We want to build a right above-knee prosthetic leg, socket to foot, for active people up to 125 kg. Most of our customers now walk on knees they have to think about on every stair. This one should set its own resistance: firm when they stand, at least 80 Nm of braking at any bend up to 90° for stairs, loose when the leg swings. It doesn't have to push them up. They need to kneel and cycle, so at least 110° of bend. If someone drops into a deep squat with their whole weight on this leg, I want it undamaged. If the power fails mid-step, the knee must go firm.

The whole leg should weigh 2,750 g. Keep the knee under 80 mm wide so trousers fit. The first wearer has a size 25 foot and a knee centre 472 mm off the floor. It must run 40 hours on a charge; the controls people promise an average of 0.15 W at 3.7 V. It lives outdoors, -10 to +60 °C, in rain. It has to pass ISO 10328 for 125 kg. Clinics must be able to swap parts, so use the standard pyramid and four-screw receiver, the 34 mm tube and the M36 x 1.5 socket thread. The fitter needs 6° of tilt each way above and below the knee, and 10° of toe-out each way.

Plan on 5,000 a year, with only the socket shells shaped to each wearer. We have machining and assembly in house, and the usual suppliers for sheet metal, forging, casting, grinding, plating, plastics, rubber, foam, springs, thermoforming, printing and electronics. Nobody there lays up carbon fibre, and our titanium comes only in the soft pure grades.

## Design

**What the wearer does to the knee**

The wearer weighs 125 x 9.81 = 1,226 N. Three cases size the leg. On stairs the knee must brake 80 Nm. At toe-off the load runs from the ball of the foot, 108 mm ahead of the tube, toward the hip. In a squat on this leg alone, with the hip 355 mm behind the knee, the moment is 1,226 x 0.355 = 435 Nm. No brake of this size holds that, so a solid stop must.

**Braking without a motor**

Taking 80 Nm through 90° in one second means absorbing about 126 W. A motor could do it, but not as a light unit on a 0.15 W budget. A friction brake of 25 mm radius at a coefficient of 0.3 needs 80 / (0.025 x 0.3) = 10.7 kN of clamp force, finely controlled. Throttled oil turns the work into heat and needs power only to move a valve. A rotary vane on the axis would be compact, but it must seal along straight edges and corners, and leakage there lets the knee sink. I choose a linear damper behind a single knee axis, whose piston and rod run in round seals.

The bore is 25 mm, so its 491 mm² at 125 bar pushes with 6.1 kN. The crank is 25 mm long. Its lever is 18 mm when straight, 24 mm at 60° and 17 mm at 90°, which gives 112, 148 and 104 Nm. A 20 mm bore would give 67 Nm at 90° and fail. The crank's dead centre is at 128°, so I end flexion at 125°. A ball valve in the bore's floor relieves the lower chamber at 125 bar.

The 10 mm rod, taken as a strut over the full 203 mm between pins, buckles at about 24 kN. The cylinder is 7075. Its wall is 3 mm round the piston and 2.5 mm round the gland, where 12.5 x 13 / 2.5 = 65 MPa.

**Oil that moves with the rod, and valves that don't fight it**

Over its 41 mm stroke the rod displaces 3.2 ml. A spring-loaded piston in a 20 mm bore under the working chamber takes this in 10.3 mm; the rest of its 21 mm travel is for the oil's expansion and a reserve. The spring also pushes the rod out with 45 to 95 N, which helps the leg straighten.

One rotary valve brakes flexion and the other extension. A poppet would need a force against 125 bar. A plug fed through two opposed ports is balanced, so a 10 mm gear motor rated at 0.03 Nm is enough; unloaded, it covers 90° in 0.1 s.

**Carrying the squat through the frame**

The head first meets two elastomer bumpers. 2° later its flat heels land on a milled face 26 mm below the axis: 435 / 0.026 = 16.7 kN. The heels touch over 15.7 x 6.6 mm, so the pressure is about 161 MPa. That rules out a moulded plastic frame. The wearer's load acts partly against the stop force, which leaves an estimated 7.8 kN on each needle bearing, rated 8.5 kN at rest. The bearings run on a hardened 14 mm shaft.

The frame is hollow, with a bridge across it, and closes in toward the top. A cutter cannot reach that from solid stock and a die's core cannot leave it. I cast it in A356 by the investment process round a ceramic core. The skin is 2 mm; the cheeks, bridge and pivot ribs are thick.

**A plastic socket on a metal joint**

Without carbon lay-up, the outer frame is vacuum-formed polypropylene, 4 mm thick, over each wearer's model. A soft LDPE inner socket holds by suction through a one-way valve. Polypropylene creeps, so screws clamped through it would go slack. Instead, four posts of the anchor pass through the floor, and a base inside is screwed onto their ends, metal on metal. A welded pad brings the floor to 9 mm.

**Standard joints below and above**

The 34 x 2 mm tube sees 1,226 N on an 88 mm lever at toe-off, 108 Nm, or 71 MPa in bending. Pyramids and receivers are hardened 420 stainless steel, because pure titanium would yield under the M8 set screws. The price is mass. The tube turns in a slit clamp for toe-out, and the socket turns on its M36 thread. The carbon foot springs are a bought set rated for 125 kg, inside a moulded elastomer shell.

**Sensing, power and wires**

Strain gauges in the tube tell heel load from toe load, and a magnet on the head gives the knee angle. 40 h x 0.15 W / 3.7 V is 1.62 Ah, so I take a 1.8 Ah cell. Cell and board sit in a gasketed box behind the shin's front wall. Five leads plug onto the board on the bench; the cell's stays in the box, and the other four leave through split grommets. The servo lead crosses to the damper behind its lower pivot, where it moves least. A 0.47 F reserve can drive the valves for an estimated 0.7 s after the cell fails.

**Making 5,000 a year**

Rear cover and electronics box are injection-moulded in PC-ABS, with drafted faces and latches that need no slides. Pistons, caps, shaft and receivers are turned; head, cylinder and valve block are milled from 7075. Foam and bumpers are die-cut from sheet. Bearings, seals, servos, sensors and screws are bought.

**Putting it together and opening it again**

The damper is built, filled under vacuum and closed as a unit. The clamp, bearings, bumpers and electronics go into the frame. The head is lowered between the cheeks at 90° of flexion, then turned so that its skirt slides under the kneecap; shaft and caps follow. The damper swings in from behind and gets its two pivot pins and crank pin. Foot, tube, knee and socket are then joined. For service, the rear cover comes off with two screws. A new cell takes longer: damper and head come out before the box, whose lid then unlatches.

**Check against the brief**

- 80 Nm up to 90°: met; 104 Nm at 90°, the lowest in that range.
- Loose in the swing: not shown. The pressure drop through the open valves and their 2 mm ports must be worked out at walking speed, with cold oil too.
- 110° of bend: met, 125°.
- Squat undamaged: missed. The knee should hold the resting weight, at an estimated 160 MPa in a casting that yields at 185, still to be tested. A drop that adds a tenth to the load overloads the bearings, a sixth the casting, and about a quarter breaks the M8 screw of the knee's pyramid, whose button head holds only 30.5 kN. A sudden drop can double the load. The heels must land further below the axis, and the bearings and the pyramid's fastening must be stronger. The socket's floor takes a set, and its frame must then be renewed. That floor needs an aluminium cup, sized for the same drop.
- Firm on power failure: met by calculation for a failed cell, fuse or plug, as the reserve lasts an estimated 0.7 s and the valves need 0.1 s. Missed for a dead processor or servo: the valves have no return spring and stay where they are. A spring-shut valve, balanced like the rotary ones, must sit ahead of the flexion valve, held open by a magnet only when the knee is to bend, and only while processor and servo work; its current counts against the 0.15 W. The model still lacks every change in this list, and all of them hold up its release.
- 2,750 g: missed. I estimate 3,140 g, with steel adapters and a cast frame; the socket's cup, the spring-shut valve, the larger cell and the stronger knee parts come on top. Bought titanium-alloy adapters save only part of the excess; will you accept the rest?
- Under 80 mm wide: met, 71.6 mm over the pivot caps.
- Foot size and knee height: met, size 25 and 472 mm.
- 40 hours: 44 by calculation at full capacity, if the 0.15 W also covers the magnet; to be tested with it and in the cold. A cell that has lost more than a tenth of its capacity to age or cold falls short, so a larger one must be fitted, in a larger box.
- -10 to +60 °C and rain: to be tested. The controller warns at 75 °C oil temperature and goes to its safe state at 90 °C. How many stairs the damper can brake before that on a 60 °C day is still to be worked out.
- ISO 10328: to be tested, with the pad's weld under cyclic load and the spring set's rate. The standard's static loads exceed the 1,226 N used above, so frame, tube, clamps and adapters must first be calculated for them.
- Standard interfaces: met for the tube, the thread and the pyramid, whose flats and receiver screws stand at the standard 15°. The flats take a 75° dovetail cutter. A 76° one would leave them at 14°, and the 6.8 mm tip of another receiver's screw would then bear on one edge and gape by 0.12 mm at the other. The fit with other receivers is to be tested.
- Tilt and toe-out: met, 7° in any one direction and 15°. A clamp lug that points rearward meets the cylinder in the last degrees of flexion. The socket's lug therefore points forward and inward, and the socket can be turned about 125° before they touch; with the lug a quarter turn further back, about 35° would be enough. At full tilt and full flexion the socket clears the damper by only about 0.2 mm, and the bumpers' last 2° take up more than that: missed in a squat at full tilt. The socket's rear needs a flat deeper by what its bend and those 2° take up, to be worked out together with the cup.
- 5,000 a year: met in the choice of processes; only the two socket shells are individual.

design.py (build123d, millimetres) builds the pieces and their assembly, and ends with product, the parts list, where each made piece names the folder of its shop programs. Its other words: bodies: what moves as one, the first standing still; joins: how the copies of a body hold; joints: a tree, each at 0 in the pose drawn; after: joints that move first; holds_by: the pair that keeps a setting, or hand, or load; stops: copies that meet at the end of a range; loops: pins that close a linkage; springs: their two ends; order: each copy with the way it comes from, and how far; show: about six seconds of the product at work; stands: false if it is held, hung or bolted down; comes_out: pulls right out; tube: a soft hose that may be pinched shut; carries: the load of its use; yearly: how many are made in a year; spec: the ratings, loads, sizes and flows of such a product; turn: leaves its place by turning; drives: what moves each axis; harnesses: wires and cables with their ends, holds and runs, cut to length. Part 1 of 4:

FILE: design.py
"""Right above-knee prosthetic leg: suction socket, microprocessor-controlled hydraulic knee, sensor tube and spring foot.

In the sizes below the toes point to -X, the inner side of the leg is -Y, and Z runs up the tube; FOOT turns the toes toward the viewer.
An outline of a turned piece is a list of (radius, z) from its lower end up; a third number is the radius of an arc to that point.
"""
import math
from functools import cache
from itertools import pairwise

from build123d import *


def polar(radius, degrees):
    return radius * math.cos(math.radians(degrees)), radius * math.sin(math.radians(degrees))


def leg_of(hypotenuse, side):
    return math.sqrt(hypotenuse**2 - side**2)


SIDES = (-1, 1)
ON_BASE = (Align.CENTER, Align.CENTER, Align.MIN)
PITCH = {2: 0.4, 2.5: 0.45, 3: 0.5, 4: 0.7, 5: 0.8, 6: 1, 8: 1.25}
TAP_DRILL = {2: 1.6, 2.5: 2.05, 3: 2.5, 4: 3.3, 5: 4.2, 6: 5, 8: 6.8}
FINE = 1  # pitch of the M8 and M10 fine threads
DRILL_POINT = 0.3  # length of a 118 degree point, in diameters
WEARER_KG = 125

# ---------------------------------------------------------------- modular pyramid and receiver (prosthetic standard)
DOME_R, DOME_D, DOME_SINK = 25, 40, 14  # the sphere's centre lies DOME_SINK under the pyramid's base
PYRAMID_NECK, PYRAMID_FLOOR, PYRAMID_TOP, PYRAMID_POST = 12, 9, 20, 19
PYRAMID_SLOPE = 15  # as on the standard; a 75 degree dovetail cutter
# Four countersunk M5 screws clamp the foot pyramid's plate down and set its flats square
PLATE_D, PLATE_THICK, PLATE_RIM = 44, 3, leg_of(DOME_R, DOME_D / 2) - DOME_SINK
PLATE_SCREWS, PLATE_SCREW_LENGTH, PLATE_SINK_D = [(11 * a, 11 * b) for a in SIDES for b in SIDES], 12, 12
PLATE_HOLLOW, PLATE_BEVEL = (16, 4), 2  # diameter and depth
PYRAMID_CROWN = [(leg_of(DOME_R, DOME_SINK + PYRAMID_FLOOR - 0.3), PYRAMID_FLOOR - 0.3, DOME_R),
                 (PYRAMID_POST / 2, PYRAMID_FLOOR), (PYRAMID_POST / 2, PYRAMID_TOP - 2.5), (8, PYRAMID_TOP)]
PYRAMID_OUTSIDE = [(PLATE_D / 2 - PLATE_BEVEL, -PLATE_THICK), (PLATE_D / 2, PLATE_BEVEL - PLATE_THICK), (PLATE_D / 2, PLATE_RIM), (DOME_D / 2, PLATE_RIM), *PYRAMID_CROWN]
# The knee's pyramid is a plain dome. An oblong tenon sets it square on the head, and an M8 screw of class 10.9 holds it down with 17 kN:
# the joint stays shut to 290 N m, and the screw bears the 24 kN of a squat on the flexion stop
DOME_UNDER, DOME_EDGE, TENON, TENON_PLAY, DOME_SCREW, DOME_SCREW_SEAT = 1, 1.8, (22, 14, 2.5), 0.03, (8, 30), (14.5, 1.2)
DOME_RIM_R = leg_of(DOME_R, DOME_SINK + DOME_EDGE)
KNEE_PYRAMID_OUTSIDE = [(DOME_RIM_R, DOME_UNDER), (DOME_RIM_R, DOME_EDGE), *PYRAMID_CROWN]
ALIGN_RANGE, ALIGN_SCREW, ALIGN_SCREW_LENGTH, ALIGN_HEIGHT = 7, 8, 14, 28.5
ALIGN_REACH = PYRAMID_NECK / 2 + (ALIGN_HEIGHT - DOME_SINK - PYRAMID_FLOOR) * math.tan(math.radians(PYRAMID_SLOPE))
ALIGN_SCREWS = [Rot(0, 0, 90 * k) * Pos(ALIGN_REACH, 0, ALIGN_HEIGHT) * Rot(0, 90 + PYRAMID_SLOPE, 0) * Pos(0, 0, ALIGN_SCREW_LENGTH) for k in range(4)]
RECEIVER_BORE, RECEIVER_SEAT, RECEIVER_SHOULDER = 28, 34, 31.5
RECEIVER_FOOT = leg_of(DOME_R, RECEIVER_SEAT / 2)
RECEIVER_CUP = [(18.6, RECEIVER_FOOT), (21.5, 30), (21.5, RECEIVER_SHOULDER)]
RECEIVER_MOUTH = [(RECEIVER_SEAT / 2, RECEIVER_FOOT), (RECEIVER_BORE / 2, leg_of(DOME_R, RECEIVER_BORE / 2), DOME_R)]

# ---------------------------------------------------------------- heights along the leg
ANKLE_Z = 105  # base of the foot's pyramid
SHIN_Z = 205  # mouth of the tube clamp
KNEE_X, KNEE_RISE, KNEE_RANGE = 0, 267, 125
HEAD_TOP = 24  # base of the knee's pyramid over the knee axis
KNEE_Z = SHIN_Z + KNEE_RISE
ANKLE_CENTRE, THIGH_CENTRE = ANKLE_Z - DOME_SINK, KNEE_Z + HEAD_TOP - DOME_SINK
TOE_OUT_RANGE = 15

# ---------------------------------------------------------------- foot
# x, inner edge, outer edge, sole, crest, fullness above and below, height of the widest line, sideways lean of the crest
FOOT_ROWS = [(-163, -27, 6, 7, 14, 2.2, 2.5, 11, 0), (-152, -37, 20, 3, 21, 2.6, 3, 11, -6), (-132, -45, 29, 1, 28, 2.5, 3.5, 11, -10),
             (-108, -50, 32, 0, 38, 2.1, 4, 12, -11), (-85, -47, 32, 0, 53, 2, 4, 14, -9), (-65, -41, 32, 0, 68, 2, 3.5, 17, -5),
             (-43, -36, 33, 0, 83, 2.3, 3.5, 21, 0), (-25, -33, 34, 0, 97, 2.4, 3.6, 24, 0), (-10, -32, 34, 0, 114, 2.5, 3.6, 25, 0),
             (10, -32, 34, 0, 123, 2.5, 3.6, 26, 0), (30, -31, 33, 0, 109, 2.5, 3.6, 26, 0), (45, -29, 30, 0, 91, 2.5, 3.6, 26, 0),
             (57, -26, 26, 1, 79, 2.4, 3, 26, 0), (67, -20, 19, 5, 62, 2.2, 2.6, 27, 0), (73, -12, 10, 12, 46, 2, 2.2, 27, 0), (75, -5, 3, 22, 33, 2, 2, 27, 0)]
TOES = [(-21, -178, 16, 21), (2, -175, 8, 19), (13, -169, 7, 17), (21, -159, 6, 15), (25, -147, 6, 14)]  # y, tip, half width, height
TOE_TAPER = [(0, 0.25), (2, 0.55), (7, 0.85), (16, 1), (30, 0.98), (44, 0.8), (54, 0.4)]  # distance from the tip, share of the full section
SHELL_WALL, SHELL_SOLE, SHELL_TOP, SHELL_ROOM = 3, 5, 83, (-132, 72)
RIM_CENTRE, RIM_SIZE, RIM_WIDTH, RIM_HEIGHT = (4, 1), (52, 33), 7, 8
# x, half width, crest
SOCK_ROWS = [(-104, 8, 11), (-94, 17, 20), (-75, 22, 38), (-52, 23.5, 65), (-36, 23.5, 86), (-18, 23.5, 97),
             (10, 23.5, 99), (26, 21.5, 97), (38, 20, 80), (46, 16, 58), (50, 8, 38)]
SOCK_WALL = 0.8
INSOLE_Z = SHELL_SOLE + SOCK_WALL
# The carbon-fibre sole spring has the outline of the foot, and rests on a pad under the whole ball and a wedge under the whole heel
SOLE_TOE, BALL_X, SOLE_HEEL, SOLE_TOP, SOLE_CORNER_R = -146, -108, 60, 21, 15
SOLE_PLAN = [(SOLE_HEEL, -19), (SOLE_HEEL, 19), (10, 24), (-120, 23), (SOLE_TOE, 6), (SOLE_TOE, -29), (BALL_X, -39), (-35, -24), (10, -24)]
TOE_PAD_END, TOE_PAD_THICK, WEDGE_START, WEDGE_THICK = -80, 3, 16, 8
TOE_UNDER, SOLE_UNDER = INSOLE_Z + TOE_PAD_THICK, INSOLE_Z + WEDGE_THICK
TOE_TOP, HEEL_TOP, HEEL_FLAT = TOE_UNDER + 3.4, SOLE_UNDER + 4.5, 48
# The shell locks on that spring: a pocket of its outline, a slot over its toe, and a ledge that snaps over its heel
KEEL_POCKET_TOP, TOE_SLOT_X, HEEL_LEDGE_X = 26, -114, 52
C_X, C_R, C_THICK, C_WIDTH = -10, 33, 7.5, 34
C_TOP = SOLE_TOP + 2 * C_R
CLAMP_PLATE, CLAMP_PLATE_PITCH, LOWER_PLATE_X, UPPER_PLATE_X = (29, 20, 8), 15, 16, 7.5
SOLE_SCREWS, ADAPTER_SCREWS = ([(x + side * CLAMP_PLATE_PITCH / 2, 0) for side in SIDES] for x in (LOWER_PLATE_X, UPPER_PLATE_X))
C_LOW_END, C_TOP_END = (x + CLAMP_PLATE[0] / 2 + 1 for x in (LOWER_PLATE_X, UPPER_PLATE_X))
ADAPTER_HEIGHT, ADAPTER_CBORE = ANKLE_Z - PLATE_THICK - C_TOP, (10.5, 6.5)
ADAPTER_OUTSIDE = [(PLATE_D / 2 - 0.5, 0), (PLATE_D / 2, 0.5), (PLATE_D / 2, ADAPTER_HEIGHT - 0.5), (PLATE_D / 2 - 0.5, ADAPTER_HEIGHT)]

# ---------------------------------------------------------------- sensor tube and clamp
TUBE_D, TUBE_WALL, TUBE_Z, TUBE_INSERTED = 34, 2, 132, 42  # 34 mm modular tube
TUBE_LENGTH, TUBE_BORE = SHIN_Z + TUBE_INSERTED - TUBE_Z, TUBE_D - 2 * TUBE_WALL
BOND_GAP = 0.05
COLLAR_TOP, SPIGOT_LENGTH, SPIGOT_R, SPIGOT_BORE = TUBE_Z - ANKLE_CENTRE, 24, TUBE_BORE / 2 - BOND_GAP, 26.5
TUBE_RECEIVER_NECK = [(18.5, 35), (18.5, COLLAR_TOP - 1), (17.5, COLLAR_TOP), (SPIGOT_R, COLLAR_TOP),
                      (SPIGOT_R, COLLAR_TOP + SPIGOT_LENGTH - 1), (SPIGOT_R - 0.6, COLLAR_TOP + SPIGOT_LENGTH)]
TUBE_RECEIVER_INSIDE = [*RECEIVER_MOUTH, (RECEIVER_BORE / 2, 36), (SPIGOT_BORE / 2, 37.5), (SPIGOT_BORE / 2, COLLAR_TOP + SPIGOT_LENGTH)]
GAUGE_Z, GAUGE_HEIGHT = TUBE_Z + SPIGOT_LENGTH + 4, 14
# The gauges' watertight M5 plug pair is screwed together over the tube, and pushed down into it in a foam collar
PAIR_Z, PAIR_D, PAIR_COLLAR, PAIR_COLLAR_GAP = SHIN_Z + 14, 7, (TUBE_BORE + 0.6, WEDGE_THICK), 4
CLAMP_D, CLAMP_LENGTH, CLAMP_BORE, CLAMP_LIP = 39, TUBE_INSERTED + 7, TUBE_D + 0.04, 29
LOCK_SCREW_Z = (TUBE_INSERTED + CLAMP_LENGTH) / 2  # a screw through the frame keys the bonded clamp against twist and pull
CLAMP_LUG, CLAMP_SCREW_AT = (27, 7, 15), (22.7, 8)  # reach, half width and height; x and z
SLIT, CLAMP_SCREW = 1.5, (5, 16)
CLAMP_OUTSIDE = [(CLAMP_D / 2, 0), (CLAMP_D / 2, CLAMP_LENGTH - 0.6), (CLAMP_D / 2 - 0.6, CLAMP_LENGTH)]
CLAMP_INSIDE = [(CLAMP_BORE / 2 + 0.6, 0), (CLAMP_BORE / 2, 0.6), (CLAMP_BORE / 2, TUBE_INSERTED), (CLAMP_LIP / 2, TUBE_INSERTED), (CLAMP_LIP / 2, CLAMP_LENGTH)]
TUBE_OUTSIDE = [(TUBE_D / 2 - 0.5, 0), (TUBE_D / 2, 0.5), (TUBE_D / 2, TUBE_LENGTH - 0.5), (TUBE_D / 2 - 0.5, TUBE_LENGTH)]

# ---------------------------------------------------------------- knee head and main bearing (about the knee axis)
HEAD_HALF, HUB_R, NOSE_R, NOSE_UNDER, NOSE_FILLET, HEAD_SEAT = 14, 11.5, 30, -2, 3.2, HEAD_TOP + DOME_UNDER
# A skirt carries the nose's round face on under the kneecap, so that no slot opens there while the wearer sits;
# it ends clear of the bridge by what the extension bumpers give
SKIRT_END, SKIRT_THICK = 220, 2
HEAD_ENTRY = 90  # the head is lowered between the cheeks at this flexion, and its skirt is then turned in under the kneecap
CRANK, CRANK_ANGLE = 25, 40
CRANK_AT = polar(CRANK, CRANK_ANGLE)
# The fork's round ears lie close behind the cheeks; their flat heels end flexion
EAR_R, HEEL_R, HEEL_LENGTH = 14, 5, 29.5
# The crank pin is a sliding fit, bedded in retaining compound and locked by a set screw from behind
CRANK_PIN_D, CRANK_PIN_LENGTH, CRANK_SEAT, PIN_SCREW, PIN_SCREW_REACH = 8, 2 * HEAD_HALF, 8.02, (3, 6), 13.2
PIN_SCREW_AXIS = Pos(CRANK_AT[0], 10, CRANK_AT[1]) * Rot(0, 113, 0)
EYE_R, EYE_WIDTH, EYE_SLOT_X, EYE_SLOT = 8, 12, 10.5, 12.3
HEAD_THREAD, MORTISE_DEPTH = (DOME_SCREW[0], 14.2, 16.2), TENON[2] + 0.3  # size, depth of thread and of hole
SHAFT_SCREW_ANGLE, SHAFT_SCREW_Y, SHAFT_SCREW_LENGTH, SHAFT_SCREW_WELL = 127, 6.5, 6, (5.5, 14)  # its key goes in behind the kneecap's lip
HEAD_HOLLOW = (*polar(17.5, 161), 11)  # x, z and diameter of the lightening hole
SHAFT_TURN = Rot(0, 90 - SHAFT_SCREW_ANGLE, 0)
SHAFT_SCREW_MOUTH = SHAFT_TURN * Pos(0, SHAFT_SCREW_Y, NOSE_R)
SHAFT_D, SHAFT_HALF, SHAFT_FLAT, SHAFT_THREAD = 14, 31.8, (6.5, 8), (10, 10)  # flat: height and width; thread: size and depth
SHAFT_R = SHAFT_D / 2 - 0.012
SHAFT_OUTSIDE = [(6.5, -SHAFT_HALF), (SHAFT_R, 0.9 - SHAFT_HALF), (SHAFT_R, SHAFT_HALF - 0.9), (6.5, SHAFT_HALF)]
# Sealed and greased drawn cup needle bearing HK1416-2RS, in an R6 seat: it bears 8.5 kN at rest, and takes 7.8 with the wearer on the flexion stop
NEEDLE_D, NEEDLE_WIDTH, NEEDLE_SEAT = 20, 16, 19.97
WASHER_D, WASHER_BORE, WASHER_THICK = 26, SHAFT_D + 0.2, 1
MAGNET_D, MAGNET_BORE, MAGNET_THICK = 20, 15, 3  # a pole faces the Hall sensor when the knee is straight
CAP_D, CAP_HEIGHT, CAP_STEM, CAP_KEY, CAP_RELIEF = 26, 4, 8, (5, 3), (8.7, -1.5, 0)
CAP_OUTSIDE = [(4.4, -CAP_STEM), (SHAFT_THREAD[0] / 2, 0.6 - CAP_STEM), (SHAFT_THREAD[0] / 2, 0), (CAP_D / 2, 0), (CAP_D / 2, 2), (7.5, CAP_HEIGHT, 12)]

# ---------------------------------------------------------------- knee frame (from the clamp's mouth)
# z, front, rear, half width, fullness
SHIN_ROWS = [(0, -22, 31, 22, 2.1), (29, -23, 32, 23.5, 2.2), (66, -25, 39, 26, 2.4), (112, -28.5, 51, 29.5, 2.5), (150, -32, 54, 32, 2.5),
             (190, -35, 52, 33, 2.5), (226, -36, 45, 33, 2.6), (245, -36.5, 40, 33, 2.5), (262, -36.5, 37, 33.5, 2.4), (272, -35.5, 36, 33.5, 2.3),
             (280, -33, 35, 32, 2.3), (286, -29, 32, 28.5, 2.3), (289.5, -25, 28, 23.5, 2.3), (291, -19, 22, 17, 2.3), (291.6, -11, 14, 10, 2.3)]
FRAME_WALL, CROWN_Z, SEAM = 2, 276, 0.6
# The kneecap swells out of the frame's skin inside an ellipse, seen from the side: centre, half axes, height, and the share over which it rises
KNEECAP_AT, KNEECAP_SIZE, KNEECAP_SWELL, KNEECAP_BLEND = (-42, 280), (33, 54), 3.8, 0.4
KNEECAP_LIP, NOSE_GAP = -22, 0.8  # x of its blunt edge over the head's nose
CHEEK_Y, BOSS_R, BOSS_Y, THRUST_Y, CAP_SEAT_Y = 21, 14, 15.6, HEAD_HALF + WASHER_THICK + 0.1, 31.4
# The open back, seen from the side: over the cheek, round the pivot cap and down to the calf
REAR_EDGE = [(-14, 292), (-1, 290.5), (11, 285.5), (17, 273), (15, 260), (10.5, 243), (10.5, 218), (20.5, 196), (35, 170), (44, 151), (60, 133)]
# The bridge is a channel across the frame. The head's nose lands on two bumpers on its top, the head's flat heels on two in its back;
# OVERTRAVEL later the heels lie flat on a milled land of the lower flange. The wearer's whole weight in a squat, 435 N m, puts 16.7 kN on it
BUMPER, BUMPER_THICK, OVERTRAVEL = (9, 12), 4, 2
TOP_BUMPER_X, TOP_BUMPER_Y, TOP_POCKET, BACK_BUMPER_Y, BACK_BUMPER_Z = -19.6, 7.6, 1, 10, -16.1
BRIDGE_TOP, STOP_FACE = NOSE_UNDER - BUMPER_THICK + TOP_POCKET, -HUB_R
BACK_SEAT = STOP_FACE - BUMPER_THICK - (BACK_BUMPER_Z + BUMPER[0] / 2) * math.tan(math.radians(OVERTRAVEL))
BRIDGE_BOTTOM, BRIDGE_WEB, SENSOR_REBATE_Z = -30.5, (-19, STOP_FACE - 1), -14  # the Hall sensor and its lead lie in a rebate of the back
TOP_FLANGE, LOW_FLANGE, STOP_LAND, STOP_Z = (-26, 2.5), 8, (36, 6.6), -26  # front and thickness there; thickness; length and height
DRAIN_X, DRAIN = -25, (12, 5)  # the kneecap drains through a slot in the lower flange
# The cheeks are solid from the bearings to below the bridge, and run out into the walls as a rib at the front and a bead along the open back
CHEEK_FRONT = -8
CHEEK = [(CHEEK_FRONT, 30), (CHEEK_FRONT, 14), (-15, 9), (-28, -4), (-28, -19), (-40, -19), (-40, -95), (-21, -95), (-12.5, -56), (-11.5, -44),
         (0.5, -44, -6.2), (4, -62), (12, -85), (24, -102), (50, -102), (50, 30)]
CHEEK_TAPER = [(CHEEK_Y, 32), (CHEEK_Y, -52), (27, -102), (40, -102), (40, 32)]  # y, z
CHEEK_BOSS = [(CHEEK_FRONT, 30), (CHEEK_FRONT, leg_of(BOSS_R, CHEEK_FRONT)), (0, -BOSS_R, BOSS_R), (*polar(BOSS_R, -45), BOSS_R), (30, 0), (30, 30)]
BEAD, BEAD_WALL, BEAD_Y = [(5, -62), (10, -85), (28, -114), (40, -132), (50, -132), (50, -62)], 4.5, 21.8  # the fill plug passes between the beads
# The damper's pivot pins lie flush in the skin: each is screwed into a boss inside the wall, and its head is a pilot in a bored seat
PIVOT_X, PIVOT_RISE, PIVOT_BOSS, PIVOT_THREAD, PIVOT_SEAT = 8, 80, (19, 17.6, 25), 10, 12  # boss: diameter, inner face and floor of the seat
CLAMP_SEAT, SEAT_BORE = (19, CLAMP_LENGTH + 3), 33  # the tube clamp is bonded over this whole height
# Ribs lead the damper's force from its pivots into the walls: corners (y, z) and thickness
PIVOT_RIB, PIVOT_RIB_THICK = [(20, CLAMP_SEAT[1] - 1), (18, 68), (18, 95), (30, 135), (36, 135), (36, CLAMP_SEAT[1] - 1)], 8
KEY_HOLE = 10  # reaches the clamp screw from the outer side
HATCH, HATCH_X = [(-12, 31), (12, 31), (18, 101), (-18, 101)], 23
COVER_SCREWS, COVER_GRIP = [(30, 36.5), (44.5, 96)], 2  # x of the land and z
PORT_X, PORT_Y, PORT_RISE, PORT_D, PORT_LENGTH, PORT_WALL, PORT_FLANGE = 35.5, 6, 58, 6, 9, 2.5, 1.2
CHARGE_BORE, PROGRAM_BORE = 3.6, 2.6  # the charger's plug doesn't enter the programming socket
TETHER, TETHER_PEG, COVER_DRAFT = 10, 2, 2

# ---------------------------------------------------------------- electronics carrier (X up the front wall, Z to the rear)
CARRIER_AT, CARRIER_LEAN = (-24.6, 0, 140), 4.5
# A moulded box. Its lid latches down on a silicone gasket and comes off for a new cell; neutral sealant fills the gaps between the wires in its grommets.
# The cell has 2 of room for its tape and for swelling.
CARRIER_FLOOR, CARRIER_WALL, CARRIER_HALF, CARRIER_ENDS, CARRIER_HEIGHT, CARRIER_BEVEL = 1.4, 1.3, 17.2, (-71, 88.5), 10.4, 3
CARRIER_CORNER_R, CARRIER_DRAFT, CARRIER_PARTING = 2.8, 1, 5.8
CARRIER_SCREWS, TAB_WIDTH, TAB_SLOT = [(-76, 0, 0), (92, 0, 3)], 7, 0.4  # the tabs are slotted, so the box can grow with warmth
GASKET_GAP, GASKET_THICK, GASKET_WIDTH = 1, 1.25, 1.1
LID_Z, LID_THICK, LID_OVERHANG, LID_LIP = CARRIER_HEIGHT + GASKET_GAP, 1.4, 0.15, (1, 1.6)  # lip: thickness and height
LID_TOP = LID_Z + LID_THICK
LATCH_WIDTH, LATCH_WINDOW, LATCH_THICK, LATCH_BAR, LATCH_DRAFT, BARB = 7, 3.8, 1, 1.5, 3, (3.4, 1.1, 2.8)  # barb: width, reach and height
# Each latch's place on the wall, with X outward
LATCHES = [*(Pos(31 * k - 35, side * CARRIER_HALF) * Rot(0, 0, 90 * side) for k in range(4) for side in SIDES),
           *(Pos(x, side * 6.3) * Rot(0, 0, turn) for x, turn in zip(CARRIER_ENDS, (180, 0)) for side in SIDES)]
CELL, CELL_X = (70, 30, 8), 51  # 803070 cell
BOARD, BOARD_X, BOARD_Z, BOARD_HOLES = (60, 31, 1), -32, 5.6, [(-19.5, 12), (-19.5, -12), (26.5, 0)]
BOARD_HOLE, BEEPER_AT = 2.4, (11.5, -0.5)
SOUND_PORT, SOUND_PORT_AT, MEMBRANE = 5, (BOARD_X + BEEPER_AT[0], BEEPER_AT[1]), (10, 0.3)  # a membrane lets sound and air through the lid, but no water
# JST SH sockets, and a latching JST GH for the cell: what they serve, the end of the board, y, nets from pin 1 on
BOARD_PLUGS = {"J1": ("Servos", -1, -0.5, ["FLEX_3V0", "FLEX_POS", "GND", "FLEX_A", "FLEX_B", "OIL", "GND", "EXT_B", "EXT_A", "GND", "EXT_POS", "EXT_3V0"]),
               "J2": ("Gauges", -1, 11.35, ["SENSE_3V0", "GAUGE_N", "GAUGE_P", "GND"]),
               "J3": ("Sockets", -1, -11.85, ["PROG", "CHARGE", "GND"]),
               "J4": ("Battery", 1, 7.6, ["CELL", "NTC", "GND"]),
               "J5": ("Knee", 1, -8.5, ["SHAKER", "VBAT", "SENSE_3V0", "SDA", "GND", "SCL"])}
# Where the leads leave the box, with X through the wall, and the diameter of each; the gasket has a split grommet in every notch
LEAD_Z, GROMMET_WALL, GROMMET_SPLIT = BOARD_Z + BOARD[2] + 1.5, 0.7, 1
NOTCHES = {**{ref: (Pos(CARRIER_ENDS[0] + CARRIER_WALL / 2, BOARD_PLUGS[ref][2], LEAD_Z), d) for ref, d in (("J1", 2.7), ("J2", 1.6), ("J3", 1.6))},
           "J5": (Pos(9, CARRIER_WALL / 2 - CARRIER_HALF, LEAD_Z) * Rot(0, 0, 90), 1.4)}

# ---------------------------------------------------------------- damper (from its lower pivot, Z along the rod)
DAMPER_SPAN = (KNEE_X + CRANK_AT[0] - PIVOT_X, KNEE_RISE + CRANK_AT[1] - PIVOT_RISE)
DAMPER_LENGTH, DAMPER_LEAN = math.hypot(*DAMPER_SPAN), math.degrees(math.atan2(*DAMPER_SPAN))
BORE, ROD_D, ROD_LENGTH, ROD_THREAD, ROD_STUD, EYE_LENGTH = 25, 10, 73.5, 6, 9, 19
STORE_BORE, STORE_TOP, BORE_FLOOR, GLAND_BORE, GLAND_Z, CYLINDER_TOP = 20, 52.5, 56, 26, 113, 130
TAIL_D, CYLINDER_BOTTOM = 24, -22  # the tail under the pivot houses the long accumulator spring
TRUNNION, WAIST_D, BARREL_Z, BARREL_D, PAD_TOP = (26, 34, 8), 25, 40, 31, 117.5  # trunnion: depth, width, half height
BUSH_D, BUSH_LENGTH, BUSH_SEAT = 10, 6, 6.2  # wrapped plain bush 8 x 10
SLIDE_GAP, GROOVE_WIDTH, GROOVE_DEPTH = 0.04, 2.7, 1.6  # grooves squeeze 2 mm O-rings by a fifth
GLAND_HEIGHT, GLAND_NECK, WIPER = 13, 17, (14, 3)
PISTON_HEIGHT, STORE_HEIGHT, END_CAP_Z, END_CAP_THICK, END_CAP_POST, POST_R = 11.5, 6, CYLINDER_BOTTOM + 3, 3, 26, 6.4
STORE_PISTON_Z, STORE_RANGE = 40, (-16, 5)  # filled at 20 C: 10.3 for the rod; the rest for the oil from -10 to 110 C, and 1 ml in reserve
PISTON_Z = DAMPER_LENGTH - EYE_LENGTH - ROD_LENGTH - PISTON_HEIGHT
TOP_RING = (27.2, GLAND_Z + GLAND_HEIGHT, GLAND_Z + GLAND_HEIGHT + 1.3)  # DIN 472 26 x 1.2
BOTTOM_RING = (21, END_CAP_Z - 1.1, END_CAP_Z)  # DIN 472 20 x 1
LEAD_IN = (0.55, 2)  # 15 degree cones with polished edges lead the gland's O-ring into the mouth, and on out of the snap ring's groove (ISO 3601-2)
WORKING_BORE = [(BORE / 2, BORE_FLOOR), (BORE / 2, GLAND_Z - 4.7), (BORE / 2 + 0.3, GLAND_Z - 3.5), (BORE / 2 + 0.3, GLAND_Z),
                (GLAND_BORE / 2, GLAND_Z), (GLAND_BORE / 2, CYLINDER_TOP - LEAD_IN[1]), (GLAND_BORE / 2 + LEAD_IN[0], CYLINDER_TOP)]
GLAND_LEAD_IN = [(GLAND_BORE / 2, TOP_RING[1] - LEAD_IN[1]), (GLAND_BORE / 2 + LEAD_IN[0], TOP_RING[1])]
STORE_INSIDE = [(STORE_BORE / 2 + 0.4, CYLINDER_BOTTOM), (STORE_BORE / 2, CYLINDER_BOTTOM + 0.8), (STORE_BORE / 2, STORE_TOP)]
GLAND_R, STORE_R = (d / 2 - SLIDE_GAP for d in (GLAND_BORE, STORE_BORE))
PISTON_R, PILOT = BORE / 2 - 0.2, (6.5, 2.5)  # only its guide ring touches the bore; a pilot centres it on the rod
GLIDE_DEPTH, GLIDE_WIDTH, GUIDE_RING = 2.45, 2.2, (1.55, 4)  # grooves of the PTFE-faced seals; thickness and width of the guide ring (ISO 10766)
GLAND_OUTSIDE = [(GLAND_R - 0.25, 0), (GLAND_R, 0.6), (GLAND_R, GLAND_HEIGHT), (8.1, GLAND_HEIGHT), (8.1, GLAND_NECK - 0.3), (7.8, GLAND_NECK)]
GLAND_INSIDE = [(6.3, 0), (6, 0.5), (6, BUSH_LENGTH + 0.4), (5.1, BUSH_LENGTH + 0.4), (5.1, GLAND_NECK - WIPER[1]),
                (WIPER[0] / 2, GLAND_NECK - WIPER[1]), (WIPER[0] / 2, GLAND_NECK)]
GLAND_GROOVE, ROD_GROOVE = (GLAND_BORE - 2 * GROOVE_DEPTH, 3, 3 + GROOVE_WIDTH), (ROD_D + 2 * GLIDE_DEPTH, 8.5, 8.5 + GLIDE_WIDTH)
PISTON_OUTSIDE = [(PISTON_R - 0.5, 0), (PISTON_R, 0.5), (PISTON_R, PISTON_HEIGHT - 0.5), (PISTON_R - 0.5, PISTON_HEIGHT)]
PISTON_GROOVE, GUIDE_GROOVE = (BORE - 2 * GLIDE_DEPTH, 2, 2 + GLIDE_WIDTH), (BORE - 2 * GUIDE_RING[0], 5.7, 5.9 + GUIDE_RING[1])
PILOT_SEAT = (PILOT[0], PISTON_HEIGHT - PILOT[1] - 0.5, PISTON_HEIGHT)
STORE_GROOVE = (STORE_BORE - 2 * GROOVE_DEPTH - 0.2, 1.5, 1.5 + GROOVE_WIDTH)  # a lighter squeeze, as the ring slides
STORE_STEM = END_CAP_Z + END_CAP_POST - STORE_RANGE[0] - STORE_PISTON_Z
STORE_CROWN = STORE_TOP - STORE_RANGE[1] - STORE_PISTON_Z
STORE_OUTSIDE = [(POST_R - 0.5, STORE_STEM), (POST_R, STORE_STEM + 0.5), (POST_R, 0), (STORE_R - 0.5, 0), (STORE_R, 0.5), (STORE_R, STORE_HEIGHT - 0.5),
                 (STORE_R - 0.5, STORE_HEIGHT), (POST_R, STORE_HEIGHT), (POST_R, STORE_CROWN)]
STORE_HOLLOW = (9, 14)  # clears the relief valve
END_CAP_OUTSIDE = [(STORE_R, 0), (STORE_R, END_CAP_THICK - 0.5), (STORE_R - 0.5, END_CAP_THICK), (POST_R, END_CAP_THICK), (POST_R, END_CAP_POST - 0.5),
                   (POST_R - 0.5, END_CAP_POST)]
# While the damper is filled, an M3 screw through the vent holds the accumulator piston back; then a membrane closes the vent against water.
VENT_D, END_CAP_HOLLOW, DRAW_THREAD = 4.5, 10, (3, 6, 8)
# The accumulator is the extension assist: its 185 to 385 N keep the oil at 6 to 12 bar, which drives the rod out with 45 to 95 N.
# Its wire works from 355 to 590 MPa in walking, and to 690 in sitting.
STORE_SPRING = {"wire": 3, "outer": 19.2, "active_coils": 10, "free_length": 65.5, "fitted_length": STORE_PISTON_Z - END_CAP_Z - END_CAP_THICK}
ROD_R, PILOT_R, PISTON_STUD = ROD_D / 2 - 0.015, PILOT[0] / 2 - 0.02, PISTON_HEIGHT - 0.5
ROD_OUTSIDE = [(2.3, -PISTON_STUD), (3, 0.7 - PISTON_STUD), (3, -PILOT[1]), (PILOT_R, 0.3 - PILOT[1]), (PILOT_R, 0), (4.8, 0), (ROD_R, 0.3),
               (ROD_R, ROD_LENGTH - 1.5), (4.5, ROD_LENGTH), (3, ROD_LENGTH), (3, ROD_LENGTH + ROD_STUD - 0.7), (2.3, ROD_LENGTH + ROD_STUD)]
ROD_RELIEFS = [(4.7, -PILOT[1] - 2, -PILOT[1]), (4.7, ROD_LENGTH, ROD_LENGTH + 2)]
LEAD_CLIP_AT, LEAD_CLIP_BORE, LEAD_CLIP_REACH, LEAD_CLIP_BAND = (TRUNNION[0] / 2, -10, -5), 3, 7, (6, 0.8)  # a P-clip behind the trunnion
LEAD_CLIP_THREAD = (3, 5.3, 6.1)
PIN_SHOULDER, PIN_HEAD, PIN_KEY = TRUNNION[1] / 2 + 0.15 - PIVOT_BOSS[2], (PIVOT_SEAT - 0.04, 2), (4, 3)
PIN_OUTSIDE = [(3.5, PIN_SHOULDER - 5.6), (3.98, PIN_SHOULDER - 5), (3.98, PIN_SHOULDER), (4.4, PIN_SHOULDER), (PIVOT_THREAD / 2, PIN_SHOULDER + 0.6),
               (PIVOT_THREAD / 2, 0), (PIN_HEAD[0] / 2, 0), (PIN_HEAD[0] / 2, PIN_HEAD[1] - 0.4), (5.2, PIN_HEAD[1])]
PIN_RELIEF = (8.7, -1.5, 0)

# ---------------------------------------------------------------- relief valve (from the floor of the working bore)
# Its screw is set on the test stand so that the lower chamber blows off into the accumulator at OIL_BAR: 22 N on the ball.
OIL_BAR = 125  # the piston then brakes the knee with 148 N m at 60 degrees, 124 at 80, 104 at 90 and 80 at 100
RELIEF_D, RELIEF_LENGTH, RELIEF_FLANGE, RELIEF_SEAT, RELIEF_BALL, RELIEF_LIFT, RELIEF_OUTLET = 8, 17, 1.5, 1.5, 3, 0.5, (2, -5.5)
RELIEF_THREAD = (5, 7, 15)  # size, depth of thread and of hole
RELIEF_OUTSIDE = [(3.6, -RELIEF_LENGTH), (3.9, 0.3 - RELIEF_LENGTH), (3.9, -4), (RELIEF_D / 2 + 0.015, -3.5), (RELIEF_D / 2 + 0.015, 0), (5.5, 0), (5.5, RELIEF_FLANGE)]
RELIEF_BALL_Z = (BORE_FLOOR - RELIEF_LENGTH + RELIEF_THREAD[2] + DRILL_POINT * (TAP_DRILL[RELIEF_THREAD[0]] - RELIEF_SEAT)
                 - leg_of(RELIEF_BALL / 2, RELIEF_SEAT / 2))
RELIEF_SPRING = {"wire": 0.7, "outer": 3.9, "active_coils": 7, "free_length": 10.5, "fitted_length": 8.4}
RELIEF_SPRING_Z = RELIEF_BALL_Z - leg_of(RELIEF_BALL / 2, RELIEF_SPRING["outer"] / 2 - RELIEF_SPRING["wire"]) - RELIEF_SPRING["fitted_length"]

# ---------------------------------------------------------------- valve block (in the damper's coordinates)
# Flexion: lower chamber > valve at -Y > gallery > check valve at +Y > upper chamber.
# Extension: upper chamber > valve at +Y > gallery > check valve at -Y > lower chamber. The accumulator hangs on the gallery.
BLOCK_FACE, BLOCK_THICK, BLOCK_HALF, BLOCK_BOTTOM, BLOCK_TOP, BLOCK_BEVEL = 17.5, 14, 17.5, 30, 83, 3
BLOCK_BACK, VALVE_X, VALVE_Y = BLOCK_FACE + BLOCK_THICK, BLOCK_FACE + BLOCK_THICK / 2, 7
BLOCK_SCREWS, BLOCK_NOTCH, PAD_THREADS = [(side * 14.5, z) for z in (47, 77) for side in SIDES], (6, 3.5), (3, 7, 8)  # notches sink the heads
OIL_WAY, VALVE_PORT, GALLERY_X, GALLERY_Z, STORE_WAY_X = 3.5, 2.5, 23.7, 64.6, 21.7
FILL_PLUG, FILL_WASHER = 5, (9, 5.2, 1)  # sealing washer DIN 7603 A 5 x 9
RISER_D, RISER_AT, RISER_DEPTH, EXPANDER_LENGTH = 3, (14.5, 9), 42, 3.6
EXPANDER_D = RISER_D + 0.02  # as set
STORE_PORT_Z, INLET_Z, LOWER_PORT_Z, OUTLET_Z, RISER_PORT_Z, UPPER_PORT_Z = 51, 56.5, 58, 72.5, 77, 111
# Two channels in the cylinder's pad link the ports; round each, an O-ring lies in a groove with two walls in the block.
LINKS, LINK_LENGTH = [(side * VALVE_Y, (INLET_Z + RISER_PORT_Z) / 2) for side in SIDES], RISER_PORT_Z - INLET_Z
LINK_CHANNEL, LINK_SEAL_R, FACE_GROOVE, ROUND_POCKET_D = (3, 2.5), 3.5, (1.5, 0.75), 6  # channel and groove: width and depth
SERVO_D, SERVO_LENGTH, SERVO_Z, SERVO_SCREW_Z = 10, 33, 37, 33.5
# Each plug turns in a bush with a ring groove and two opposed ports, so that the oil presses it to neither side.
COLLAR_BORE, SLEEVE_BORE, VALVE_BUSH_Z, VALVE_Z, VALVE_D, VALVE_TOP, CROSS_PORT = 9, 8.5, 44.5, 50, 6, 61.5, 2
STEM_D, STEM_LENGTH, STEM_FLAT, COUPLING, COUPLING_Z = 3, 9, 1, (8.4, 7), SERVO_Z + 0.25
# Two set screws clamp the coupling on the flats of servo shaft and stem, so the plug has no play behind its encoder.
# The upper one goes in through a hole in the block's face, which the cylinder's pad then covers.
COUPLING_SCREW, COUPLING_SCREW_Z, COUPLING_KEY_HOLE = (2, 3), (1.85, 5.15), 2.5
# A thermistor on the block, where the oil is throttled, lets the controller allow for viscosity, warn at 75 C and go to its safe state at 90 C.
OIL_SENSOR_Z, OIL_SENSOR_LUG, OIL_SENSOR_BARREL, OIL_SENSOR_THREAD = 72, (5.5, 2.7, 0.6), (3, 12), (2.5, 5.2, 6)  # barrel: diameter and reach
SERVO_BOOT, SERVO_PLUG_LENGTH = (11.4, 3), 5  # diameter, and length over the servo's end
VALVE_R, VALVE_LENGTH, VALVE_RANGE = VALVE_D / 2 - 0.01, VALVE_TOP - VALVE_Z - 0.2, 90
VALVE_OUTSIDE = [(1.2, -STEM_LENGTH), (1.48, 0.3 - STEM_LENGTH), (1.48, 0), (VALVE_R, 0), (VALVE_R, VALVE_LENGTH - 0.6), (VALVE_R - 0.4, VALVE_LENGTH)]
METERING = (35, 0.35, 0.5)  # metering slits: angle from the port, depth, width
DRAIN_GROOVE, DRAIN_D = (5.4, 3.1, 4.2), 1  # keeps the working pressure off the stem's seal
STEM_SEAL_SEAT = (4.6, 1.4)  # diameter and depth, in the bush under the plug
VALVE_BUSH_LENGTH, STEM_GUIDE, COLLAR_HEIGHT = VALVE_TOP - VALVE_BUSH_Z, VALVE_Z - VALVE_BUSH_Z, 2.8
VALVE_BUSH_OUTSIDE = [(COLLAR_BORE / 2 + 0.015, 0), (COLLAR_BORE / 2 + 0.015, COLLAR_HEIGHT - 0.3), (SLEEVE_BORE / 2 - 0.01, COLLAR_HEIGHT),
                      (SLEEVE_BORE / 2 - 0.01, VALVE_BUSH_LENGTH - 0.4), (SLEEVE_BORE / 2 - 0.3, VALVE_BUSH_LENGTH)]
VALVE_BUSH_GROOVES = [(6.9, 3.5, 5), (7.2, INLET_Z - VALVE_BUSH_Z - 1.5, INLET_Z - VALVE_BUSH_Z + 1.5)]  # for its seal, and for the oil
COUPLING_MOUTHS = [Pos(-COUPLING[0] / 2, 0, z) * Rot(0, -90, 0) for z in COUPLING_SCREW_Z]
COUPLING_OUTSIDE = [(COUPLING[0] / 2 - 0.3, 0), (COUPLING[0] / 2, 0.3), (COUPLING[0] / 2, COUPLING[1] - 0.3), (COUPLING[0] / 2 - 0.3, COUPLING[1])]
# flat floor, or a cone that leads the seal in
VALVE_STEPS = [(SERVO_D, SERVO_Z, True), (COLLAR_BORE, VALVE_BUSH_Z + COLLAR_HEIGHT + 0.3, False), (SLEEVE_BORE, VALVE_TOP, True)]
VALVE_HOLLOW, STORE_WAY_DEPTH, GALLERY_DEPTH = 7.8, BLOCK_TOP - STORE_PORT_Z, 25
# y, z, diameter, depth
CYLINDER_PORTS = [(0, STORE_PORT_Z, VALVE_PORT, 8.5), (-VALVE_Y, LOWER_PORT_Z, RISER_D, 9.5), (VALVE_Y, RISER_PORT_Z, RISER_D, 4)]
BLOCK_PORTS = [([(0, STORE_PORT_Z)], VALVE_PORT, STORE_WAY_X - BLOCK_FACE),
               *(([(side * VALVE_Y, z) for side in SIDES], d, BLOCK_THICK / 2)
                 for z, d in ((INLET_Z, VALVE_PORT), (OUTLET_Z, RISER_D), (COUPLING_Z + COUPLING_SCREW_Z[1], COUPLING_KEY_HOLE)))]
SCALLOP, SCALLOP_AT = (16, 2.5), (7.8, 4.8)  # diameter and width of the disc cutter
BALL_D, CHECK_FLOOR, BALL_LIFT = 5, 69, 1.2
CHECK_THREAD, CHECK_PLUG, CHECK_WASHER = 8, 7.5, (11.5, 8.2, 1)  # sealing washer DIN 7603 A 8 x 11.5
CHECK_BORE, CHECK_HEAD_Z = CHECK_THREAD - FINE, BLOCK_TOP + CHECK_WASHER[2]
BALL_Z = CHECK_FLOOR - DRILL_POINT * (CHECK_BORE - OIL_WAY) + leg_of(BALL_D / 2, OIL_WAY / 2)
CHECK_NOSE = BALL_Z + BALL_D / 2 + BALL_LIFT - CHECK_HEAD_Z
CHECK_PLUG_OUTSIDE = [(1.2, CHECK_NOSE), (1.2, -CHECK_PLUG), (3.3, -CHECK_PLUG), (CHECK_THREAD / 2, 0.7 - CHECK_PLUG), (CHECK_THREAD / 2, 0),
                      (CHECK_WASHER[0] / 2, 0), (CHECK_WASHER[0] / 2, 2), (5.2, 2.5)]
CHECK_PLUG_RELIEF, CHECK_PLUG_KEY = (6.7, -1.5, 0), (4, 3)
CHECK_SPRING_Z = BALL_Z + leg_of(BALL_D / 2, 1.5)
CHECK_SPRING = {"wire": 0.25, "outer": 3.5, "active_coils": 6, "free_length": 6.5, "fitted_length": CHECK_HEAD_Z - CHECK_PLUG - CHECK_SPRING_Z}

# ---------------------------------------------------------------- socket (from its base)
# z, front, sideways place of the centre, radius, and the flat at the rear that clears the damper when the wearer kneels
SOCKET_ROWS = [(-1, -28.5, -1.5, 30, 0), (5, -37, -1.5, 38.5, 0), (13, -48, -2, 46.5, 0.5), (27, -59.5, -5, 55, 1.5), (46, -64, -7, 61, 4), (71, -65, -7, 64, 4),
               (115, -66, -7, 66, 2), (159, -67, -8, 69, 1), (195, -68, -9, 73, 0), (234, -69, -10, 77, 0), (269, -70, -10, 79, 0), (325, -71.5, -10, 80.5, 0)]
SOCKET_WALL, LINER_GAP, LINER_WALL = 4, 0.2, 2.4
BRIM_CENTRE, BRIM_Z = (9, -10), 265
# Every 15 degrees, from the rear toward the outer side: the heights of the trim lines, whose edges the fitter buffs round
FRAME_BRIM = [251, 245, 239, 243, 259, 275, 279, 267, 247, 241, 249, 262, 275, 281, 268, 256, 245, 238, 239, 249, 255, 257, 257, 255]
LINER_BRIM = [265, 264, 267, 275, 286, 295, 297, 289, 275, 269, 273, 284, 294, 298, 290, 275, 264, 257, 257, 261, 263, 264, 265, 265]
# how far the upper wall stands out of round: flat on both sides and with corners for the muscles, so that it can't turn on the thigh;
SOCKET_SHAPE = [-2, 0, 3, 3, 0, -4, -5, -4, -1, 2, 2, 1, 0, 1, 3, 2, -2, -7, -9, -7, -2, 2, 2, 0]
BRIM_FLARE = [15, 12, 9, 6, 4, 3, 3, 3, 4, 4, 4, 4, 4, 4, 4, 5, 6, 6, 6, 7, 9, 13, 16, 16]
# height on the way to a level brim at BRIM_Z; shares of the brim's wave, of the shape and of the flare
SOCKET_BLEND = [(115, 0, 0, 0), (160, 0.15, 0.3, 0), (195, 0.6, 0.65, 0), (235, 1, 1, 0), (247, 1, 1, 0.12), (257, 1, 1, 0.5), (BRIM_Z, 1, 1, 1),
                (273, 0.95, 1, 1.35), (290, 0.65, 1, 1.6), (SOCKET_ROWS[-1][0], 0, 1, 1.8)]
FRONT_WINDOW = [(-36, 129), (46, 101), (46, 197), (-38, 229)]
REAR_WINDOW, WINDOW_R = [(-38, 115), (22, 115), (24, 205), (-42, 205)], 16
ANCHOR_THREAD, ANCHOR_PITCH, ANCHOR_D, ANCHOR_DROP = 36, 1.5, 45, 16.5  # M36 x 1.5 modular thread
# The fitter turns the socket on this thread to set the knee axis, and locks it with the clamp screw; the gap over the receiver's shoulder allows that
ROTATION_RANGE, ROTATION_GAP = 180, 1
COLLAR_WIDTH, ANCHOR_TURN = 8.5, Rot(0, 0, -150)  # the lug points forward and inward, away from the damper
LUG_TOP = COLLAR_WIDTH - ANCHOR_DROP
# The anchor is an open ring: one slit runs through lug, collar and flange into its bore, so the flange stands on the collar all round
ANCHOR_SLIT, ANCHOR_BORE = 2, 25
# The clamp lug hangs from the collar between two set screws, and is round about its screw, which takes 5 N m
LUG_HALF, LUG_R, LUG_ROOT, LUG_FILLET, LUG_SCREW = 6, 6, 23, 3.2, (5, 16)
LUG_SEAT = (9, 8)  # seat of the screw's head: diameter, and distance from the middle of the slit
ANCHOR_SCREW_AT = (LUG_ROOT + leg_of(LUG_R + LUG_FILLET, LUG_FILLET), -ANCHOR_DROP)
LUG_REACH = ANCHOR_SCREW_AT[0] + LUG_R
# The frame's floor lies between the anchor and a base inside the socket
FLOOR_Z, FLANGE_R, FLANGE_THICK, BASE_TOP = SOCKET_ROWS[0][0], 28, 3.5, 14
# A pad thickens the floor and its bend into the wall
FLOOR_THICK = 9
BASE_Z = FLOOR_Z + FLOOR_THICK
FLOOR_SQUEEZE = 0.04  # what the floors of frame and inner socket give under their clamps
ANCHOR_OUTSIDE = [(ANCHOR_D / 2, -ANCHOR_DROP), (ANCHOR_D / 2, FLOOR_Z - FLANGE_THICK), (FLANGE_R, FLOOR_Z - FLANGE_THICK), (FLANGE_R, FLOOR_Z)]
BASE_R, BASE_BOSS_R, BASE_BOSS_Z = 30, 7, 6  # the boss carries the distal plate's thread
BASE_OUTSIDE = [(BASE_BOSS_R - 0.5, BASE_BOSS_Z), (BASE_BOSS_R, BASE_BOSS_Z + 0.5), (BASE_BOSS_R, BASE_Z), (BASE_R - 1, BASE_Z), (BASE_R, BASE_Z + 1, 1),
                (BASE_R, BASE_TOP - 0.5), (BASE_R - 0.5, BASE_TOP)]

# Four posts of the anchor pass through the floor and take the twist. The base is screwed down on their ends, metal on metal,
# so the screws keep their load whatever the plastic does
POSTS, POST_SEAT, POST_D, POST_TOP = [polar(18.5, 45 + 90 * k) for k in range(4)], 10, 9.88, 9.5
POST_THREAD = (5, 9.2, 10.5)  # size, depth of thread and of hole
# The pad has a recess for the base, and holes for its boss and for the posts
PAD_SEAT, PAD_RECESS, PAD_FILLET, PAD_BORE, PAD_POST_HOLE = BASE_Z + FLOOR_SQUEEZE, 2 * BASE_R + 1, 1, 2 * BASE_BOSS_R + 1, POST_SEAT + 0.5
# Its rim runs up the wall past the lower edge of the valve's port, and thins out between two heights of the skin
PAD_RIM_Z, PAD_WALL, PAD_TAPER = 38, 5, (22, 42)
PAD_GAP = 0.5  # more room for the inner socket's end, which comes out thicker than its wall
ANCHOR_ROOF = FLOOR_Z - 2.7
ANCHOR_RELIEF = (36.5, ANCHOR_ROOF - 2.9, ANCHOR_ROOF - 0.4)
# The distal plate screws into the base through the inner socket's floor and clamps it; an O-ring keeps the suction
DISTAL_THREAD, DISTAL_NECK, DISTAL_KEY, DISTAL_RELIEF = 8, 12, (4, 2.5), (6.7, -1.5, 0)
DISTAL_OUTSIDE = [(3.3, -7), (DISTAL_THREAD / 2, -6.3), (DISTAL_THREAD / 2, 0), (DISTAL_NECK / 2, 0), (DISTAL_NECK / 2, LINER_WALL - FLOOR_SQUEEZE),
                  (29, LINER_WALL - FLOOR_SQUEEZE), (29, LINER_WALL + 0.8), (12, LINER_WALL + 2.8)]
DISTAL_SEAL, DISTAL_GROOVE = (20, 1.5), (2.5, 1.15)  # bore and cord; width and depth
SOCKET_Z = THIGH_CENTRE + RECEIVER_SHOULDER + ROTATION_GAP + ANCHOR_DROP
RECEIVER_TOP = 44
SOCKET_RECEIVER_NECK = [(ANCHOR_THREAD / 2, RECEIVER_SHOULDER), (ANCHOR_THREAD / 2, RECEIVER_TOP - 1), (ANCHOR_THREAD / 2 - 1, RECEIVER_TOP)]
SOCKET_RECEIVER_INSIDE = [*RECEIVER_MOUTH, (RECEIVER_BORE / 2, RECEIVER_TOP)]
RECEIVER_RELIEF = (34, RECEIVER_SHOULDER, RECEIVER_SHOULDER + 2.5)
AIR_VALVE_AT, AIR_VALVE_TURN, AIR_VALVE_DIP = (-12, -57, 49.5), 259, 11  # the middle of the flat on the inner socket
AIR_D, AIR_HEIGHT, AIR_SPIGOT, AIR_THREAD, AIR_PITCH = 36, 11.5, 26, 20, 1.5
AIR_PORT = AIR_D + 1
AIR_HOUSING_OUTSIDE = [(AIR_SPIGOT / 2 - 0.4, -LINER_WALL), (AIR_SPIGOT / 2, 0.4 - LINER_WALL), (AIR_SPIGOT / 2, 0), (AIR_D / 2, 0),
                       (AIR_D / 2, AIR_HEIGHT - 1.5), (AIR_D / 2 - 1.5, AIR_HEIGHT, 1.5)]
AIR_SEAL_SEAT, AIR_RELIEF = (23.6, AIR_HEIGHT - 1.2, AIR_HEIGHT), (17.8, -2.5, 0)
AIR_PLUG_OUTSIDE = [(9, -7.5), (AIR_THREAD / 2, -6.5), (AIR_THREAD / 2, 0), (14, 0), (14, 6), (12, 8, 2)]
AIR_FLUTES = (15.7, 5, 12)  # finger grip: circle, diameter and number
AIR_RECESS, AIR_HOLLOW, AIR_HOLES, UMBRELLA_D, UMBRELLA_STEM = (13, 6), (13, 3), (3.7, 1.5), 12, 2.5  # diameter and floor; circle and diameter

# ---------------------------------------------------------------- where the sub-assemblies stand
UPRIGHT = Plane((0, 0, 0), x_dir=(0, 0, 1), z_dir=(1, 0, 0))
FOOT = Rot(0, 0, 90)
ANKLE, SHIN, KNEE = FOOT * Pos(0, 0, ANKLE_CENTRE), FOOT * Pos(0, 0, SHIN_Z), FOOT * Pos(KNEE_X, 0, KNEE_Z)
KNEE_IN_FRAME = Pos(KNEE_X, 0, KNEE_RISE)
THIGH, SOCKET = FOOT * Pos(0, 0, THIGH_CENTRE), FOOT * Pos(0, 0, SOCKET_Z)
ANCHOR = SOCKET * ANCHOR_TURN
DAMPER = SHIN * Pos(PIVOT_X, 0, PIVOT_RISE) * Rot(0, DAMPER_LEAN, 0)
CARRIER_IN_FRAME = Pos(CARRIER_AT) * Rot(0, -CARRIER_LEAN, 0) * UPRIGHT.location
CARRIER = SHIN * CARRIER_IN_FRAME
MAIN_BOARD = CARRIER * Pos(BOARD_X, 0, BOARD_Z)
AIR_IN_SOCKET = Pos(AIR_VALVE_AT) * Rot(0, 0, AIR_VALVE_TURN) * Rot(0, 90 + AIR_VALVE_DIP, 0)
AIR_VALVE = SOCKET * AIR_IN_SOCKET
REARWARD, DOWNWARD = Rot(0, 90, 0), Rot(180, 0, 0)
OUTWARD = {side: Rot(-90 * side, 0, 0) for side in SIDES}
BUMPER_SEATS = [*(Pos(TOP_BUMPER_X, side * TOP_BUMPER_Y, BRIDGE_TOP - TOP_POCKET) for side in SIDES),
                *(Pos(BACK_SEAT, side * BACK_BUMPER_Y, BACK_BUMPER_Z) * REARWARD for side in SIDES)]
LEAD_CLIP = DAMPER * Plane(LEAD_CLIP_AT, x_dir=(0, -1, 0), z_dir=(-1, 0, 0)).location
OIL_SENSOR = DAMPER * Pos(BLOCK_BACK, 0, OIL_SENSOR_Z) * REARWARD
LEAD_CLIP_LOOP = LEAD_CLIP * Pos(0, -LEAD_CLIP_REACH, -LEAD_CLIP_BORE / 2 - LEAD_CLIP_BAND[1])
# The Hall sensor takes the angle from the ratio of two field axes, so the magnet's strength and temperature drop out
HALL = (2.5, 4, 4)
HALL_AT = (BACK_SEAT + HALL[0] / 2, HEAD_HALF - HALL[1] / 2, BRIDGE_TOP - TOP_POCKET - 0.6 - HALL[2] / 2)
SHAKER, SHAKER_AT = (10, 2.7), Pos(10, -9, CARRIER_FLOOR) * Rot(0, 0, 60)  # diameter and thickness, and its place in the carrier


# ---------------------------------------------------------------- sculpted bodies


def eased(rows, count):
    """Rows at even steps, on curves through the given rows that never overshoot them."""
    steps = [math.hypot(b[0] - a[0], max(abs(v - u) for u, v in zip(a[1:5], b[1:5]))) for a, b in pairwise(rows)]
    rates = [[(v - u) / h for u, v in zip(a, b)] for (a, b), h in zip(pairwise(rows), steps)]
    slopes = [rates[0], *([2 * p * q / (p + q) if p * q > 0 else 0 for p, q in zip(a, b)] for a, b in pairwise(rates)), rates[-1]]
    out = []
    for i in range(count):
        s, k = i * sum(steps) / (count - 1), 0
        while k < len(steps) - 1 and s > steps[k]:
            s, k = s - steps[k], k + 1
        t, h = s / steps[k], steps[k]
        out.append([(1 + 2 * t) * (1 - t) ** 2 * a + t * (1 - t) ** 2 * h * p + t * t * (3 - 2 * t) * b + t * t * (t - 1) * h * q
                    for a, b, p, q in zip(rows[k], rows[k + 1], slopes[k], slopes[k + 1])])
    return out


def oval_points(x, y0, y1, z0, z1, n, n_below=None, mid=None, lean=0, count=24):
    """Points on a closed outline across X, widest at mid; n is 2 for an ellipse and more for a fuller shape."""
    mid = (z0 + z1) / 2 if mid is None else mid
    points = []
    for k in range(count):
        c, s = polar(1, 360 * k / count - 90)
        power = n if s > 0 else n_below or n
        r = (abs(c) ** power + abs(s) ** power) ** (-1 / power)
        y = (y0 + y1) / 2 + (y1 - y0) / 2 * r * c + lean * max(r * s, 0) ** 2
        points.append(Vector(x, y, mid + (z1 - mid if s > 0 else mid - z0) * r * s))
    return points


def loop(points):
    return Wire([Edge.make_spline(points, periodic=True, parameters=list(range(len(points) + 1)))])


def oval(*sizes):
    return loop(oval_points(*sizes))


def body(rows, at=Plane.XY, count=20):
    """A smooth solid along the X axis of a plane, through rows of oval()'s sizes."""
    return Solid.make_loft([at * oval(*row) for row in eased(rows, count)])


def swollen(point):
    """A point of the frame's skin, moved out by the kneecap."""
    off = math.hypot((point.X - KNEECAP_AT[0]) / KNEECAP_SIZE[0], (point.Z - KNEECAP_AT[1]) / KNEECAP_SIZE[1])
    rise = min(max((1 - off) / KNEECAP_BLEND, 0), 1)
    return point + Vector(point.X, point.Y).normalized() * KNEECAP_SWELL * rise**2 * (3 - 2 * rise)


@cache
def shin_body(inset=0.0, past=0.0):
    """The skin of the knee frame with its kneecap, or a body that lies inside it and runs past its lower end."""
    crown = lambda z: max(z - CROWN_Z, 0) / (SHIN_ROWS[-1][0] - CROWN_Z)
    rows = [[z - inset * crown(z), inset - half, half - inset, front + inset, rear - inset, n] for z, front, rear, half, n in SHIN_ROWS]
    rows[0][0] -= past
    return Solid.make_loft([loop([swollen(UPRIGHT.from_local_coords(point)) for point in oval_points(*row, count=32)]) for row in eased(rows, 72)])


def socket_skin():
    """Rings of points on the socket frame's skin; the upper rings follow the wave of the brim."""
    rows, start = eased(SOCKET_ROWS, 160), SOCKET_BLEND[0][0]

    def point(z, degrees, more):
        a, b = next((a, b) for a, b in pairwise(rows) if b[0] >= z - 1e-6)
        front, y, r, flat = (u + (v - u) * (z - a[0]) / (b[0] - a[0]) for u, v in zip(a[1:], b[1:]))
        return Vector(front + r, y, z) + Vector(*polar(r + more - flat * max(polar(1, degrees)[0], 0) ** 4, degrees))

    levels = [*((row[0], 0, 0, 0) for row in rows[::4] if row[0] < start - 4), *eased(SOCKET_BLEND, 28)]
    return [[point(z + wave * (brim - BRIM_Z), 15 * k, shape * out + flare * wide) for k, (brim, out, wide) in enumerate(zip(LINER_BRIM, SOCKET_SHAPE, BRIM_FLARE))]
            for z, wave, shape, flare in levels]
